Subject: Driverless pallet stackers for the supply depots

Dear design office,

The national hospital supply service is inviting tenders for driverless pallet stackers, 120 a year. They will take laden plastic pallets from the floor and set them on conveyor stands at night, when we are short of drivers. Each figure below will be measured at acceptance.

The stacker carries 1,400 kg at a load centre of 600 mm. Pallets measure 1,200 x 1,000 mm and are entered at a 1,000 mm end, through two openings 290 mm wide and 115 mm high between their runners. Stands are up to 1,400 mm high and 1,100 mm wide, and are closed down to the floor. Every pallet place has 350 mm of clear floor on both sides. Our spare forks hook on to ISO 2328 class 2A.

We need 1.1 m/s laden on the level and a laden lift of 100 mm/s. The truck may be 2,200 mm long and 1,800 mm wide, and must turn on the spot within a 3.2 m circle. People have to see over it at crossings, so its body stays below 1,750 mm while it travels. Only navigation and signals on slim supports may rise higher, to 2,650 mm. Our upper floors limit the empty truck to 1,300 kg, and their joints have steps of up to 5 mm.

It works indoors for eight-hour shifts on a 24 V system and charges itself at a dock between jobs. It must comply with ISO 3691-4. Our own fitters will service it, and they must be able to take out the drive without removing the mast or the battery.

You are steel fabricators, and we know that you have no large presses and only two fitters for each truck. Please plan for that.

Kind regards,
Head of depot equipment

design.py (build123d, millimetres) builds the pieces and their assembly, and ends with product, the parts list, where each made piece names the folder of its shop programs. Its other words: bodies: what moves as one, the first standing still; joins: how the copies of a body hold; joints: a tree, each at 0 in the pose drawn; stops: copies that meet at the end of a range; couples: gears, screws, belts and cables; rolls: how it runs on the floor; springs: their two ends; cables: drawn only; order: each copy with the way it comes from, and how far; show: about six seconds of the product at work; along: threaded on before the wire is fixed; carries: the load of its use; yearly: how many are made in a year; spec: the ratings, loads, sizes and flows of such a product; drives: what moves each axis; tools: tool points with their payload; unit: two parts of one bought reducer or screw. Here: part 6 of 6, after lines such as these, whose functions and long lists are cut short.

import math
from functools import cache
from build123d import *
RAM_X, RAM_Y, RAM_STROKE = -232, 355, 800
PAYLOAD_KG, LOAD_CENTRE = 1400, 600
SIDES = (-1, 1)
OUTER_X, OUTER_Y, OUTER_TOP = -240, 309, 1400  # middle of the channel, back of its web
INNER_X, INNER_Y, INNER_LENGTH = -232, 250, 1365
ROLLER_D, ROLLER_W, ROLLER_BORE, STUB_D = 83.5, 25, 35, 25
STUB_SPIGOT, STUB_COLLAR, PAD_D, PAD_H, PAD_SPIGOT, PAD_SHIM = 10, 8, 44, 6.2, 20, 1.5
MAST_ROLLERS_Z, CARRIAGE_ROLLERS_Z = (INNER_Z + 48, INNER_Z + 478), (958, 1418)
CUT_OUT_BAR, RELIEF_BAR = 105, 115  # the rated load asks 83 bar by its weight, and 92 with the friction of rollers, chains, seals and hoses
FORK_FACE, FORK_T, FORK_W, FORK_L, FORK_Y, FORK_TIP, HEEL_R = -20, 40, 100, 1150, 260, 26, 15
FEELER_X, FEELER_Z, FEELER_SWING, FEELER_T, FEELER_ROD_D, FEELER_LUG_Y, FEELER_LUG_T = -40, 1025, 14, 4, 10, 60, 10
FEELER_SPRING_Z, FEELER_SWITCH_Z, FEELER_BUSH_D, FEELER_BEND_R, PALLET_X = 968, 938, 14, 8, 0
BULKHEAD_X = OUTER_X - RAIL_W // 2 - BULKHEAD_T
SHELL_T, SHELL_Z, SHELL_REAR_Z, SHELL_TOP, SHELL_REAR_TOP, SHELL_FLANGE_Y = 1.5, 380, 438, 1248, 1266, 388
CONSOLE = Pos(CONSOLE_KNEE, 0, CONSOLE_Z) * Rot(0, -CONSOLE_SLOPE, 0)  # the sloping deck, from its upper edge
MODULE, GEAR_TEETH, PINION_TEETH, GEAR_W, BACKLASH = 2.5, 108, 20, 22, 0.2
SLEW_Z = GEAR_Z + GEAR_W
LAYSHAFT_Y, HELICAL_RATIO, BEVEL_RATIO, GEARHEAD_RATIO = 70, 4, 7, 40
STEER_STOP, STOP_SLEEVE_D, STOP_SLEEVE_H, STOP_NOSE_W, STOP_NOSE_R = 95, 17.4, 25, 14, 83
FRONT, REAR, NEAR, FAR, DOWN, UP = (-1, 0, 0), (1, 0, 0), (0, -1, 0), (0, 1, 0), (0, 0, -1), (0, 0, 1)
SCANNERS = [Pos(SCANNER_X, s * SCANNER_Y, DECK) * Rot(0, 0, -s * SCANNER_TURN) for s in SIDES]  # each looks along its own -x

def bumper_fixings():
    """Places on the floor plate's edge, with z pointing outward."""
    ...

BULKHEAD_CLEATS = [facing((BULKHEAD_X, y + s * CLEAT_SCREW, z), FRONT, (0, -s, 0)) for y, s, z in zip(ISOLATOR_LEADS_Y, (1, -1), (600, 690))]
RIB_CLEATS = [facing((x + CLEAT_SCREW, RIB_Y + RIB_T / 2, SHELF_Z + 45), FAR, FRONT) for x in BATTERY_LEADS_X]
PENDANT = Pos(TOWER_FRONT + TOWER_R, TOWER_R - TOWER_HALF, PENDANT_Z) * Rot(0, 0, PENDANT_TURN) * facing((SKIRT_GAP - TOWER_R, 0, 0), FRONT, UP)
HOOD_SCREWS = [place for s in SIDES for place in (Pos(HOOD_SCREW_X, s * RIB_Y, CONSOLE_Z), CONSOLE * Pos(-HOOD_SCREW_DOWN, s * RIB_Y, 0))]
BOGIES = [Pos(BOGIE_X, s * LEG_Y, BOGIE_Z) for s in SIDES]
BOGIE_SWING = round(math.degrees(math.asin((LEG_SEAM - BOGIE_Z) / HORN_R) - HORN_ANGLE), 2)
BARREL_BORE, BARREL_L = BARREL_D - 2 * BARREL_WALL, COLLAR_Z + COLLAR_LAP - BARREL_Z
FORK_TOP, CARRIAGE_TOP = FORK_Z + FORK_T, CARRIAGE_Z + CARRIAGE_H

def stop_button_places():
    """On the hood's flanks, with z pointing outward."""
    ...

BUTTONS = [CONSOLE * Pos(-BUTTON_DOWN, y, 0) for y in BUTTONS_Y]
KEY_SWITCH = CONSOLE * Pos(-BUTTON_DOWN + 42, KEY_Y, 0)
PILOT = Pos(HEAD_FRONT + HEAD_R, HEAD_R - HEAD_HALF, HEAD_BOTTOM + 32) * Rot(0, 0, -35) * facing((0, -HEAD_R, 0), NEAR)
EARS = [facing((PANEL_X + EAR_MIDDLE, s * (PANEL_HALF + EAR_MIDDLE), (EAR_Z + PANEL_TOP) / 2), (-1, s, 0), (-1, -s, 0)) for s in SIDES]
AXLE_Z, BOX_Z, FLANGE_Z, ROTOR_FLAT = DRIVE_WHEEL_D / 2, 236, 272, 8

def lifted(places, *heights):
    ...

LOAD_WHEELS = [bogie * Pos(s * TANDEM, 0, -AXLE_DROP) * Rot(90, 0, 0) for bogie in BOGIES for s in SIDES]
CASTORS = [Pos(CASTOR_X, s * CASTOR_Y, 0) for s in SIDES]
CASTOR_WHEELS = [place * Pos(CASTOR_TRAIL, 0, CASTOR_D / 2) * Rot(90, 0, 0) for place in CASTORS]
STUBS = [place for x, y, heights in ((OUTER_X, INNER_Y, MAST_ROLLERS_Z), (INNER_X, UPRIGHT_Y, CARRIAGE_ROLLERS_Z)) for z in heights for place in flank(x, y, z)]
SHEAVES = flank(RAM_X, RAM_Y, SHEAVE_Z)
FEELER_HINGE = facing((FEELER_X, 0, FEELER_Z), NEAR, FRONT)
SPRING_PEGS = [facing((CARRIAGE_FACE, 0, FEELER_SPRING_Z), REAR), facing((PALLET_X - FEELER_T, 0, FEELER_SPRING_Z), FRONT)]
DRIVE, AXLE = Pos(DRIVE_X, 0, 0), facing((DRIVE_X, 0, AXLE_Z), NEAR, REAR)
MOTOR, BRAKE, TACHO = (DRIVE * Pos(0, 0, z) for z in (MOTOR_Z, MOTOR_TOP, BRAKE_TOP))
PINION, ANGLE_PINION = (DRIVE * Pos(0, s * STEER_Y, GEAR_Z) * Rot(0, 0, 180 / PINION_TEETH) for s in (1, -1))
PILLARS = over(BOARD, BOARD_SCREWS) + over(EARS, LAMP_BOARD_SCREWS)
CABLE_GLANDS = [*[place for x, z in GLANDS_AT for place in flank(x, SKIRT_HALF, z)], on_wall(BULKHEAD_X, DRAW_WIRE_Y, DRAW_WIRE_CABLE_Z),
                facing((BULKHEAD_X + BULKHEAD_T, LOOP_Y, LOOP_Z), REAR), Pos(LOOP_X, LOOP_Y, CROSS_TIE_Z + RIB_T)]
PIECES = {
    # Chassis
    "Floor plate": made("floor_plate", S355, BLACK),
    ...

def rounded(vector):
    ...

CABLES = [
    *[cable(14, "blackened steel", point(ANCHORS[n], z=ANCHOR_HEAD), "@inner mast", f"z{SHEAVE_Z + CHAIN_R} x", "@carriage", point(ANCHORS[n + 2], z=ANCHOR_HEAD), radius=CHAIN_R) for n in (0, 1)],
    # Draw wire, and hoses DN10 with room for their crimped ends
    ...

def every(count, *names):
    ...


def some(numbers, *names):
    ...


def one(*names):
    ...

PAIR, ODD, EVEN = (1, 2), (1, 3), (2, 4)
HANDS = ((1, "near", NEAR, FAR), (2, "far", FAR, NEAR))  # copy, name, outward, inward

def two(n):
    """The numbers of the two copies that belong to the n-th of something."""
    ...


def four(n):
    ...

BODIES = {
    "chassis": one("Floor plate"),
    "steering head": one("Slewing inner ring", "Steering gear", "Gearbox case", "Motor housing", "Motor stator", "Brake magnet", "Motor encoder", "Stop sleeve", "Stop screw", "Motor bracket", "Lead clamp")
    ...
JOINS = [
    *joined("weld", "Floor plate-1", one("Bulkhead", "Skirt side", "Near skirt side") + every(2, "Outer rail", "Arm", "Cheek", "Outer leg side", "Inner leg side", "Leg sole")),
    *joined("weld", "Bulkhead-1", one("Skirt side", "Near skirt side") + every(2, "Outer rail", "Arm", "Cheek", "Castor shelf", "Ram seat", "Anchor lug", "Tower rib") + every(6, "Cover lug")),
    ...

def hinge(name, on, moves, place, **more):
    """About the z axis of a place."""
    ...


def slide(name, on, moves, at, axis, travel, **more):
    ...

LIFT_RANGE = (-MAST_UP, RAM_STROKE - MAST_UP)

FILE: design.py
JOINTS = [
    hinge("steer", "chassis", "steering head", DRIVE * Pos(0, 0, SLEW_Z), range=[-STEER_STOP, STEER_STOP]),  # the controller keeps within 90
    hinge("travel", "steering head", "drive wheel", AXLE),
    hinge("layshaft", "steering head", "layshaft", DRIVE * Pos(0, LAYSHAFT_Y, BOX_Z)),
    hinge("rotor", "steering head", "rotor", MOTOR),
    hinge("steering pinion", "chassis", "steering pinion", PINION),
    hinge("encoder pinion", "chassis", "encoder pinion", ANGLE_PINION),
    slide("lift", "chassis", "inner mast", (RAM_X, 0, OUTER_TOP), UP, LIFT_RANGE),
    slide("carriage", "inner mast", "carriage", (INNER_X, 0, CARRIAGE_ROLLERS_Z[0]), UP, LIFT_RANGE),
    hinge("feeler", "carriage", "feeler", FEELER_HINGE, range=[0, FEELER_SWING]),
    slide("pallet", "carriage", "pallet", (PALLET_X, 0, FORK_TOP), REAR, (0, FORK_L), loose=True),
    # The floor holds each bogie level; it rocks only over a step
    *[hinge(f"{hand} bogie", "chassis", f"{hand} bogie", BOGIES[n - 1] * Rot(90, 0, 0), range=[-BOGIE_SWING, BOGIE_SWING], holds_by="load") for n, hand, _, _ in HANDS],
    *[hinge(f"load wheel {n}", f"{'near' if n < 3 else 'far'} bogie", f"load wheel {n}", place) for n, place in enumerate(LOAD_WHEELS, 1)],
    *[hinge(f"{hand} castor", "chassis", f"{hand} castor", CASTORS[n - 1] * Pos(0, 0, 102)) for n, hand, _, _ in HANDS],
    *[hinge(f"{hand} castor wheel", f"{hand} castor", f"{hand} castor wheel", CASTOR_WHEELS[n - 1]) for n, hand, _, _ in HANDS],
    *[hinge(f"{hand} sheave", "inner mast", f"{hand} sheave", SHEAVES[n - 1]) for n, hand, _, _ in HANDS],
    *[hinge(f"roller {n}", "inner mast" if n < 5 else "carriage", f"roller {n}", place) for n, place in enumerate(lifted(STUBS, STUB_COLLAR + ROLLER_W / 2), 1)],
]


def put(way, travel, *copies):
    return {"put": [name for item in copies for name in ([item] if isinstance(item, str) else item)], "from": list(way), "travel": travel}


def along(path, *copies):
    return {"put": put(UP, 0, *copies)["put"], "path": [list(move) for move in path]}


def flanks(travel, count, name, inward=False):
    """The odd copies from the near side, the even ones from the far side."""
    return [put(inside if inward else outside, travel, some(range(n, count + 1, 2), name)) for n, _, outside, inside in HANDS]


def axial(travel, name, places, sense=1):
    """Each copy along its own z axis."""
    return [put(rounded(Plane(place).z_dir * sense), travel, f"{name}-{n}") for n, place in enumerate(places, 1)]


def group(name, first, *steps):
    return {"group": name, "steps": [{"put": first}, *steps]}


def rollers(numbers):
    """All stubs are welded in and the frame is coated; then rollers, shims, side pads and screws."""
    stages = (["Roller stub"], ["Roller inner ring", "Roller"], ["Pad shim"], ["Side pad"], ["Pad screw"])
    return [put(NEAR if n % 2 else FAR, 40, some([n], *names)) for names in stages for n in numbers]


def bogie_steps(n, hand, outward, inward):
    """The axles are pinned in one rocker; spacers, wheels and the other rocker slide on."""
    ring = ("Wheel inner ring", "Wheel outer ring")
    wheels = [group(f"load wheel {w}", some([w], "Load wheel hub", "Load wheel tyre"), put(FAR, 20, some([2 * w - 1], *ring)), put(NEAR, 20, some([2 * w], *ring))) for w in two(n)]
    rockers = [group(f"rocker {r}", some([r], "Rocker"), put(way, 20, f"Bogie bush-{r}")) for r, way in zip(two(n), (NEAR, FAR))]
    near_pins, far_pins, far_spacers, near_spacers = (some(four(n)[k::2], name) for name in ("Axle pin", "Wheel spacer") for k in (0, 1))
    bogie = group(f"{hand} bogie", [f"@rocker {2 * n - 1}"], put(FAR, 20, some(two(n), "Wheel axle")), put(DOWN, 50, near_pins), put(FAR, 90, near_spacers),
                  *[put(FAR, 90, f"@load wheel {w}") for w in two(n)], put(FAR, 20, far_spacers), put(FAR, 20, f"@rocker {2 * n}"), put(DOWN, 50, far_pins))
    return [*wheels, *rockers, bogie, put(DOWN, 90, f"@{hand} bogie"), put(inward, 140, f"Bogie pin-{n}"), put(UP, 20, f"Keeper-{n + 2}"), put(inward, 30, some(two(n), "Bogie keeper screw"))]


def ram_steps(n, hand, outward, inward):
    return [group(f"{hand} piston", some([n], "Piston"), put(DOWN, 30, f"Piston seal-{n}"), put(UP, 50, f"Piston band-{n}"), put(UP, 40, f"Piston rod-{n}")),
            group(f"{hand} gland", some([n], "Ram gland"), put(DOWN, 30, f"Rod band-{n}"), put(UP, 20, f"Wiper-{n}")),
            group(f"{hand} ram", some([n], "Ram foot"), put(UP, 30, f"Ram barrel-{n}"), put(UP, 30, f"Ram collar-{n}"), put(UP, 520, f"@{hand} piston"), put(UP, 540, f"@{hand} gland")),
            put(UP, 20, some([n], "Spherical seat", "Spherical washer")), put(UP, 980, f"@{hand} ram"), put(REAR, 40, f"Ram foot clip-{n}"), put(UP, 20, some([n + 2], "Spherical seat", "Spherical washer"))]


def anchor_steps(n):
    """The chain's end link goes into the slots before the pin; chains and cables have no step of their own"""
    return [group(f"anchor {n}", some([n], "Chain anchor"), put(DOWN, 80, f"Anchor locknut-{n}"), put(FAR, 35, f"Chain pin-{n}"), put(FRONT, 15, f"Chain clip-{n}")), put(UP, 300, f"@anchor {n}"),
            *[put(DOWN, 50, f"{name}-{n}") for name in ("Anchor washer", "Anchor nut", "Anchor jam nut")], put(NEAR, 20, f"Split pin-{n}")]


def sheave_steps(n, hand, outward, inward):
    ring = ("Sheave inner ring", "Sheave outer ring")
    return [group(f"{hand} sheave", some([n], "Sheave"), put(inward, 30, some([2 * n - 1], *ring)), put(outward, 30, f"Sheave washer-{3 * n - 1}"), put(outward, 30, some([2 * n], *ring))),
            put(REAR, 130, f"@{hand} sheave"), put(REAR, 130, some((3 * n - 2, 3 * n), "Sheave washer")), put(outward, 90, f"Sheave pin-{n}"),
            put(DOWN, 20, f"Keeper-{n}"), put(outward, 30, some(two(n), "Keeper screw"))]


KEY_WAY, DECK_WAY = rounded(Plane(PINION).x_dir), rounded(Plane(CONSOLE).z_dir)
ORDER = [
    # The chassis is welded in a jig
    {"put": one("Floor plate")}, put(UP, 50, "Bulkhead-1"), put(REAR, 150, every(2, "Outer rail")), put(REAR, 200, every(2, "Arm")), put(FRONT, 400, every(2, "Cheek")),
    put(FRONT, 400, every(2, "Castor shelf")), put(NEAR, 400, "Near skirt side-1"), put(FAR, 400, "Skirt side-1"), *flanks(50, 2, "Outer leg side"), put(REAR, 150, every(2, "Inner leg side")),
    put(DOWN, 40, every(2, "Leg sole")), put(UP, 120, every(2, "Leg top", "Leg nose")), put(UP, 100, every(2, "Root cap")), put(UP, 30, every(2, "Conduit")),
    put(REAR, 150, every(2, "Ram seat", "Anchor lug") + every(6, "Cover lug")),
    put(FRONT, 100, every(2, "Tower rib")), put(UP, 50, "Gantry seat-1"), put(FRONT, 220, every(2, "Tray ledge")), *flanks(30, 2, "Shell post"), put(FRONT, 30, every(2, "Shell peg")),
    # Passive wheels and legs
    put(DOWN, 60, every(4, "Leg clip")), put(DOWN, 60, some(four(2), "Clip screw")),
    *[step for hand in HANDS for step in bogie_steps(*hand)],
    *[put(DOWN, 220, some([n], "Castor head", "Castor fork", "Castor wheel")) for n in PAIR], put(DOWN, 200, every(8, "Castor screw")),
    put(REAR, 180, every(2, "Leg tongue")), put(REAR, 160, every(4, "Tongue shim")), *flanks(30, 8, "Tongue screw"), put(UP, 30, every(2, "Leg scanner")), put(DOWN, 30, every(4, "Leg scanner screw")),
    put(UP, 40, one("Root cover", "Near root cover")), put(UP, 30, every(6, "Root cover screw") + every(2, "Nose screw")), *axial(30, "Cable gland", CABLE_GLANDS[:4]),
    along([(-30, 0, 0), (0, 0, 450), (-500, 0, 0)], "Cable gland-5"), put(FRONT, 70, every(2, "Limit switch")), put(FRONT, 60, every(2, "Switch nut")),
    put(REAR, 30, "Hatch cover-1"), put(REAR, 30, every(4, "Hatch screw")),
    # Hydraulics
    *anchor_steps(1), *anchor_steps(2), *[step for hand in HANDS for step in ram_steps(*hand)],
    along([(-110, 0, 0), (0, 0, 200)], every(2, "Burst valve")),
    along([(0, -50, 0), (0, 0, 220), (-300, 0, 0)], one("Battery isolator", "Charging socket")), put(FAR, 30, every(4, "Skirt screw")),
    # Mast and carriage
    put(UP, 100, "Height encoder-1"), put(UP, 100, every(2, "Height encoder screw")),
    group("feeler", one("Feeler plate"), put(FRONT, 20, "Spring peg-2"), put(FRONT, 70, "Feeler spring-1")),
    group("carriage", one("Carriage plate"), put(FRONT, 50, every(2, "Upright", "Chain lug")), put(FRONT, 120, every(4, "Lug gusset")), put(FRONT, 200, "Cross tie-1"), put(REAR, 30, every(2, "Feeler lug")),
          *rollers(range(5, 9)), *anchor_steps(3), *anchor_steps(4),
          *flanks(20, 2, "Feeler bush"), put(REAR, 20, "Spring peg-1"), put(FAR, 70, "Pallet switch-1"), put(NEAR, 50, "Switch nut-3"),
          put(REAR, 80, "@feeler"), put(NEAR, 170, "Feeler rod-1"), put(REAR, 20, every(2, "Feeler clip")), put(DOWN, 40, "Loop end-2"), put(DOWN, 40, some(two(2), "Loop end screw")),
          put(UP, 40, "Splitter-1"), put(UP, 50, every(2, "Splitter screw")), put(DOWN, 30, "Wire eye-1"), put(UP, 30, "Cable gland-7")),
    group("mast", one("Top tie"), put(DOWN, 50, one("Inner rail", "Far inner rail") + every(4, "Head cheek")), put(FRONT, 50, "Low tie-1"), put(DOWN, 50, every(2, "Head block")),
          *rollers(range(1, 5)), put(DOWN, 1020, "@carriage")),
    put(UP, 950, "@mast"), put(UP, 220, every(2, "Rod screw")), *[step for hand in HANDS for step in sheave_steps(*hand)],
    along([(30, 0, 0), (0, 0, -300), (500, 0, 0)], "Cable gland-6"),
    group("loop bracket", one("Loop bracket"), put(DOWN, 40, "Loop end-1"), put(DOWN, 40, some(two(1), "Loop end screw"))),
    along([(0, 0, -40), (40, 0, 0), (0, 0, -200), (500, 0, 0)], "@loop bracket"), put(REAR, 40, every(2, "Loop bracket screw")),
    # Forks
    *flanks(140, 2, "Fork"), put(UP, 60, every(2, "Fork latch")), put(DOWN, 30, every(2, "Tip sensor")), put(DOWN, 30, every(4, "Tip sensor screw")),
    group("backrest", one("Backrest hoop"), put(REAR, 60, every(2, "Backrest bar"))), put(UP, 450, "@backrest"), *flanks(20, 4, "Backrest washer"), *flanks(50, 4, "Backrest screw"),
    # Power electrics on the bulkhead
    put(FRONT, 400, one("Base duct", "Riser duct", "Traction controller", "Steering controller", "Pump controller", "Main fuse", "Fuse box", "Main contactor", "Charge contactor")),
    put(FRONT, 400, every(4, "Traction controller screw", "Pump controller screw", "Duct screw") + every(14, "Bulkhead screw")),
    *axial(30, "Cleat", BULKHEAD_CLEATS + RIB_CLEATS), *axial(40, "Cleat screw", BULKHEAD_CLEATS + RIB_CLEATS),
    # Console and gantry
    group("console", one("Hood"), put(DECK_WAY, 60, one("Screen bezel", "Screen glass")), put([-k for k in DECK_WAY], 20, every(4, "Screen screw")),
          put(DECK_WAY, 50, every(4, "Push button") + one("Key switch")), *axial(50, "Stop button", stop_button_places()), *axial(40, "Button nut", [*BUTTONS, KEY_SWITCH, *stop_button_places()], -1)),
    put(UP, 220, "@console"), *axial(30, "Hood screw", HOOD_SCREWS), put(UP, 30, every(2, "Gantry pad")),
    group("head", one("Head cover"), put(UP, 20, every(4, "Head insert")), put(DOWN, 30, one("Beacon base", "Beacon dome")), put(DOWN, 30, "Head camera-1"), put(UP, 90, every(4, "Head floor screw")),
          put(UP, 40, "Spot lamp-1"), put(DOWN, 30, "Spot lamp screw-1"), *axial(30, "Pilot lamp", [PILOT])),
    group("gantry", one("Bridge base"), put(UP, 30, every(2, "Bridge web")), put(UP, 30, every(2, "Bridge rib")), put(UP, 140, "Arch-1"), put(UP, 30, "Hoop-1"), put(UP, 30, "Head plate-1"),
          put(FRONT, 20, every(2, "Hoop bush")), put(FRONT, 60, "Sounder-1"), put(FRONT, 60, every(2, "Sounder screw")), put(UP, 30, one("Laser base", "Laser window", "Laser cap")), put(DOWN, 30, every(3, "Laser screw")),
          put(UP, 30, "Antenna-1"), put(DOWN, 20, "Antenna nut-1"), put(DOWN, 120, "@head"), put(UP, 30, every(4, "Head screw")), put(REAR, 30, "Post camera-1"), put(REAR, 80, every(2, "Post camera screw"))),
    put(UP, 100, "@gantry"), along([(0, 0, -260), (-400, 0, 0)], every(4, "Gantry screw")),
    # Battery and controls
    group("tray", one("Battery tray"), put(UP, 20, every(2, "Battery guide")), put(DOWN, 30, one("Cable bracket", "Lead hanger", "Tray duct")),
          put(DOWN, 90, every(2, "Cable bracket screw", "Hanger screw") + some(two(3), "Duct screw")), put(REAR, 30, some((6, 7), "Cleat")), put(REAR, 40, some((6, 7), "Cleat screw")),
          put(NEAR, 30, "Lead clamp-2", some(two(2), "Small clip")), put(NEAR, 50, some(two(2), "Clamp screw", "Clip screw"))),
    put(FRONT, 250, "@tray"), put(UP, 20, every(4, "Tray washer")), put(UP, 40, every(4, "Tray screw")), put(FRONT, 400, "Battery-1"), put(DOWN, 30, every(4, "Battery screw")),
    group("controls", one("Electrical plate"), put(FRONT, 30, one("Computer", "Network switch", "Converter", "Safety controller") + every(2, "Plate duct")),
          put(FRONT, 80, every(12, "Unit screw") + some(range(7, 11), "Duct screw")),
          *axial(20, "Pillar", PILLARS), put(FRONT, 80, "Interface board-1"), *axial(20, "Lamp board", EARS), *axial(20, "Board screw", PILLARS)),
    put(FRONT, 200, "@controls"), put(FRONT, 80, every(4, "Plate screw")),
    # Drive unit, steering servo, angle encoder and power pack are built on a bench and go in last, the way they come out for service
    group("steering plate", one("Drive plate"), put(DOWN, 30, one("Slewing inner ring", "Slewing outer ring")), put(UP, 60, every(6, "Outer ring screw"))),
    group("motor", one("Motor housing", "Motor stator", "Motor rotor"), put(UP, 100, one("Brake magnet", "Brake disc")), put(UP, 80, every(3, "Brake screw")),
          put(UP, 40, "Motor encoder-1"), put(UP, 60, every(2, "Motor encoder screw")), put(NEAR, 60, "Motor bracket-1"), put(FRONT, 30, every(2, "Motor bracket screw", "Small clip")),
          put(FRONT, 20, every(2, "Clip screw")), put(NEAR, 60, "Lead clamp-1"), put(REAR, 50, every(2, "Clamp screw"))),
    group("drive unit", one("Gearbox case", "Gearbox input", "Gearbox layshaft", "Gearbox output"), put(NEAR, 150, one("Drive wheel hub", "Drive tyre")), put(NEAR, 70, every(5, "Wheel screw")),
          put(UP, 50, "Steering gear-1"), put(UP, 80, "@steering plate"), put(UP, 90, every(5, "Inner ring screw") + one("Stop sleeve")), put(UP, 110, "Stop screw-1"),
          put(UP, 110, "@motor"), put(UP, 350, every(4, "Motor screw"))),
    along([(0, 0, 5), (-45, 0, 0), (0, 0, 60), (-450, 0, 0)], "@drive unit"), along([(0, 0, 70), (-400, 0, 0)], every(6, "Drive plate screw")),
    group("servo", one("Steering gearmotor", "Steering shaft"), put(KEY_WAY, 20, "Steering key-1"), put(DOWN, 40, "Steering pinion-1"), put(DOWN, 20, "Pinion washer-1"), put(DOWN, 30, "Pinion screw-1")),
    group("angle encoder", one("Steering encoder", "Encoder shaft"), put(KEY_WAY, 20, "Encoder key-1"), put(DOWN, 40, "Encoder pinion-1"), put(DOWN, 20, "Encoder washer-1"), put(DOWN, 30, "Encoder pinion screw-1")),
    *[along([(0, 0, 105), (-300, 0, 0)], unit) for unit in ("@servo", "@angle encoder")], along([(0, 0, 260), (-300, 0, 0)], every(4, "Gearmotor screw") + every(2, "Steering encoder screw")),
    put(FRONT, 400, one("Pack block", "Pack motor", "Pack tank")), put(FRONT, 400, every(4, "Pack screw")),
    # Covers and base fittings
    group("skirt", one("Skirt"), *axial(40, "Pendant socket", [PENDANT]), put(FRONT, 40, one("Charging base", "Charging block", "Plus strip", "Minus strip")), put(FRONT, 80, every(4, "Charging block screw"))),
    along([(0, 0, 15), (-300, 0, 0)], "@skirt"), put(FRONT, 40, every(4, "Skirt front screw")), *flanks(20, 2, "Reflector"),
    group("shell", one("Front shell"), put(UP, 120, every(2, "Lens")), *flanks(40, 2, "Grip", inward=True),
          put(FRONT, 30, "Front camera-1"), put(REAR, 20, every(2, "Front camera screw"))),
    put(REAR, 60, one("Side cover", "Near side cover")), *flanks(30, 6, "Side cover screw"),
    along([(-1, 0, 0), (0, 0, -18), (-60, 0, 0), (0, 0, -25), (-400, 0, 0)], "@shell") | {"turn": {"at": [BULKHEAD_X, 0, SHELL_REAR_TOP], "axis": list(FAR), "angle": 0.5}},
    *flanks(30, 2, "Shell washer"), *flanks(40, 2, "Shell screw"),
    *[step for n, hand, _, _ in HANDS for step in (
        group(f"{hand} scanner", some([n], "Scanner bracket"), put(UP, 100, some([n], "Scanner body", "Scanner hood")), put(rounded(Plane(SCANNERS[n - 1]).x_dir), 20, some(two(n), "Scanner screw"))),
        put(UP, 40, f"@{hand} scanner"))], put(UP, 100, every(4, "Bracket screw")),
    put(FRONT, 400, "Edge rail-1"), *axial(50, "Edge screw", [plane.location for plane in bumper_fixings()]), put(FRONT, 400, "Safety edge-1"), put(REAR, FORK_L + 50, "Pallet-1"),
]

STEER_RATIO = GEAR_TEETH / PINION_TEETH
TRAVEL_GAIN, STEER_GAIN = HELICAL_RATIO * BEVEL_RATIO * 0.93, GEARHEAD_RATIO * STEER_RATIO * 0.83  # ratio times efficiency
LIFT_GAIN = 2 * math.pi * BARREL_BORE ** 2 / 4 * 0.1 * 0.97  # newtons for each bar, less the seals' friction
product = {
    "name": "Driverless straddle pallet stacker",
    "yearly": 120,
    "pieces": PIECES,
    "bodies": BODIES,
    "joins": JOINS,
    "joints": JOINTS,
    "stops": [
        {"joint": "lift", "at": LIFT_RANGE[0], "between": ["Piston-1", "Ram foot-1"]},
        {"joint": "lift", "at": LIFT_RANGE[1], "between": ["Piston-1", "Ram gland-1"]},
        *[{"joint": "steer", "at": s * STEER_STOP, "between": ["Stop sleeve-1", "Drive plate-1"]} for s in SIDES],
        *[{"joint": "feeler", "at": end, "between": ["Feeler plate-1", "Carriage plate-1"]} for end in (0, FEELER_SWING)],
        *[{"joint": f"{hand} bogie", "at": s * BOGIE_SWING, "between": [f"Rocker-{2 * n}", f"{plate}-{n}"]} for n, hand, _, _ in HANDS for s, plate in zip(SIDES, ("Leg top", "Leg nose"))],
    ],
    "couples": [
        {"follows": "layshaft", "drive": "travel", "ratio": BEVEL_RATIO, "between": ["Gearbox layshaft-1", "Gearbox output-1"], "unit": True},
        {"follows": "rotor", "drive": "layshaft", "ratio": -HELICAL_RATIO, "between": ["Gearbox input-1", "Gearbox layshaft-1"], "unit": True},
        {"follows": "steering pinion", "drive": "steer", "ratio": -STEER_RATIO, "between": ["Steering pinion-1", "Steering gear-1"]},
        {"follows": "encoder pinion", "drive": "steer", "ratio": -STEER_RATIO, "between": ["Encoder pinion-1", "Steering gear-1"]},
        {"follows": "carriage", "drive": "lift", "ratio": 1, "cable": True},
    ],

    "rolls": {"along": list(REAR), "driven_by": "travel", "wheels": [["travel", "Drive tyre-1"], *[[f"load wheel {n}", f"Load wheel tyre-{n}"] for n in range(1, 5)],
                                                                    *[[f"{hand} castor wheel", f"Castor wheel-{n}"] for n, hand, _, _ in HANDS]]},
    "springs": [{"copy": "Feeler spring-1", "from": ["carriage", rounded(SPRING_PEGS[0].position)], "to": ["feeler", rounded(SPRING_PEGS[1].position)]}],
    "drives": [
        # 1.5 kW at 3000 rpm: 4.8 N m, 12.5 at peak, through 28:1; 1.3 m/s
        {"joint": "travel", "by": ["Motor stator-1", "Motor rotor-1"], "rated": round(4.8 * TRAVEL_GAIN), "peak": round(12.5 * TRAVEL_GAIN), "speed": 640, "brake": True},
        # 400 W at 3000 rpm: 1.27 N m, 3.6 at peak, through 40:1 and 5.4:1
        {"joint": "steer", "by": ["Steering gearmotor-1", "Steering shaft-1"], "rated": round(1.27 * STEER_GAIN), "peak": round(3.6 * STEER_GAIN), "speed": 83},
        # 13.7 l/min lifts the laden forks at 116 mm/s and takes 2.5 of the motor's 3 kW, 2.8 at the cut-out; the pump controller creeps them at 10, and the check valve holds them
        {"joint": "lift", "by": ["Ram barrel-1", "Piston-1"], "rated": round(CUT_OUT_BAR * LIFT_GAIN), "peak": round(RELIEF_BAR * LIFT_GAIN), "speed": 58},
    ],
    "tools": [{"on": "Fork-1", "at": [FORK_FACE + LOAD_CENTRE, 0, FORK_TOP], "payload_kg": PAYLOAD_KG}],
    "carries": [{"on": every(2, "Fork"), "newtons": round(PAYLOAD_KG * 9.81)}],
    "cables": CABLES,
    "order": ORDER,
    "show": [
        {"move": {"lift": 150}, "seconds": 1},
        {"move": {"travel": -360}, "seconds": 1.2},
        {"move": {"lift": -330}, "seconds": 1.6},
        {"move": {"travel": 200}, "seconds": 1.4},
        {"move": {"steer": 80}, "seconds": 0.8},
        {"move": {"steer": -40, "lift": 0}, "seconds": 1.2},
    ],
    "spec": {"grams": 1000000, "volts": 24, "run_hours": 8, "loads": [{"in": f"Ram barrel-{n}", "bar": RELIEF_BAR + 15} for n in PAIR]},
}
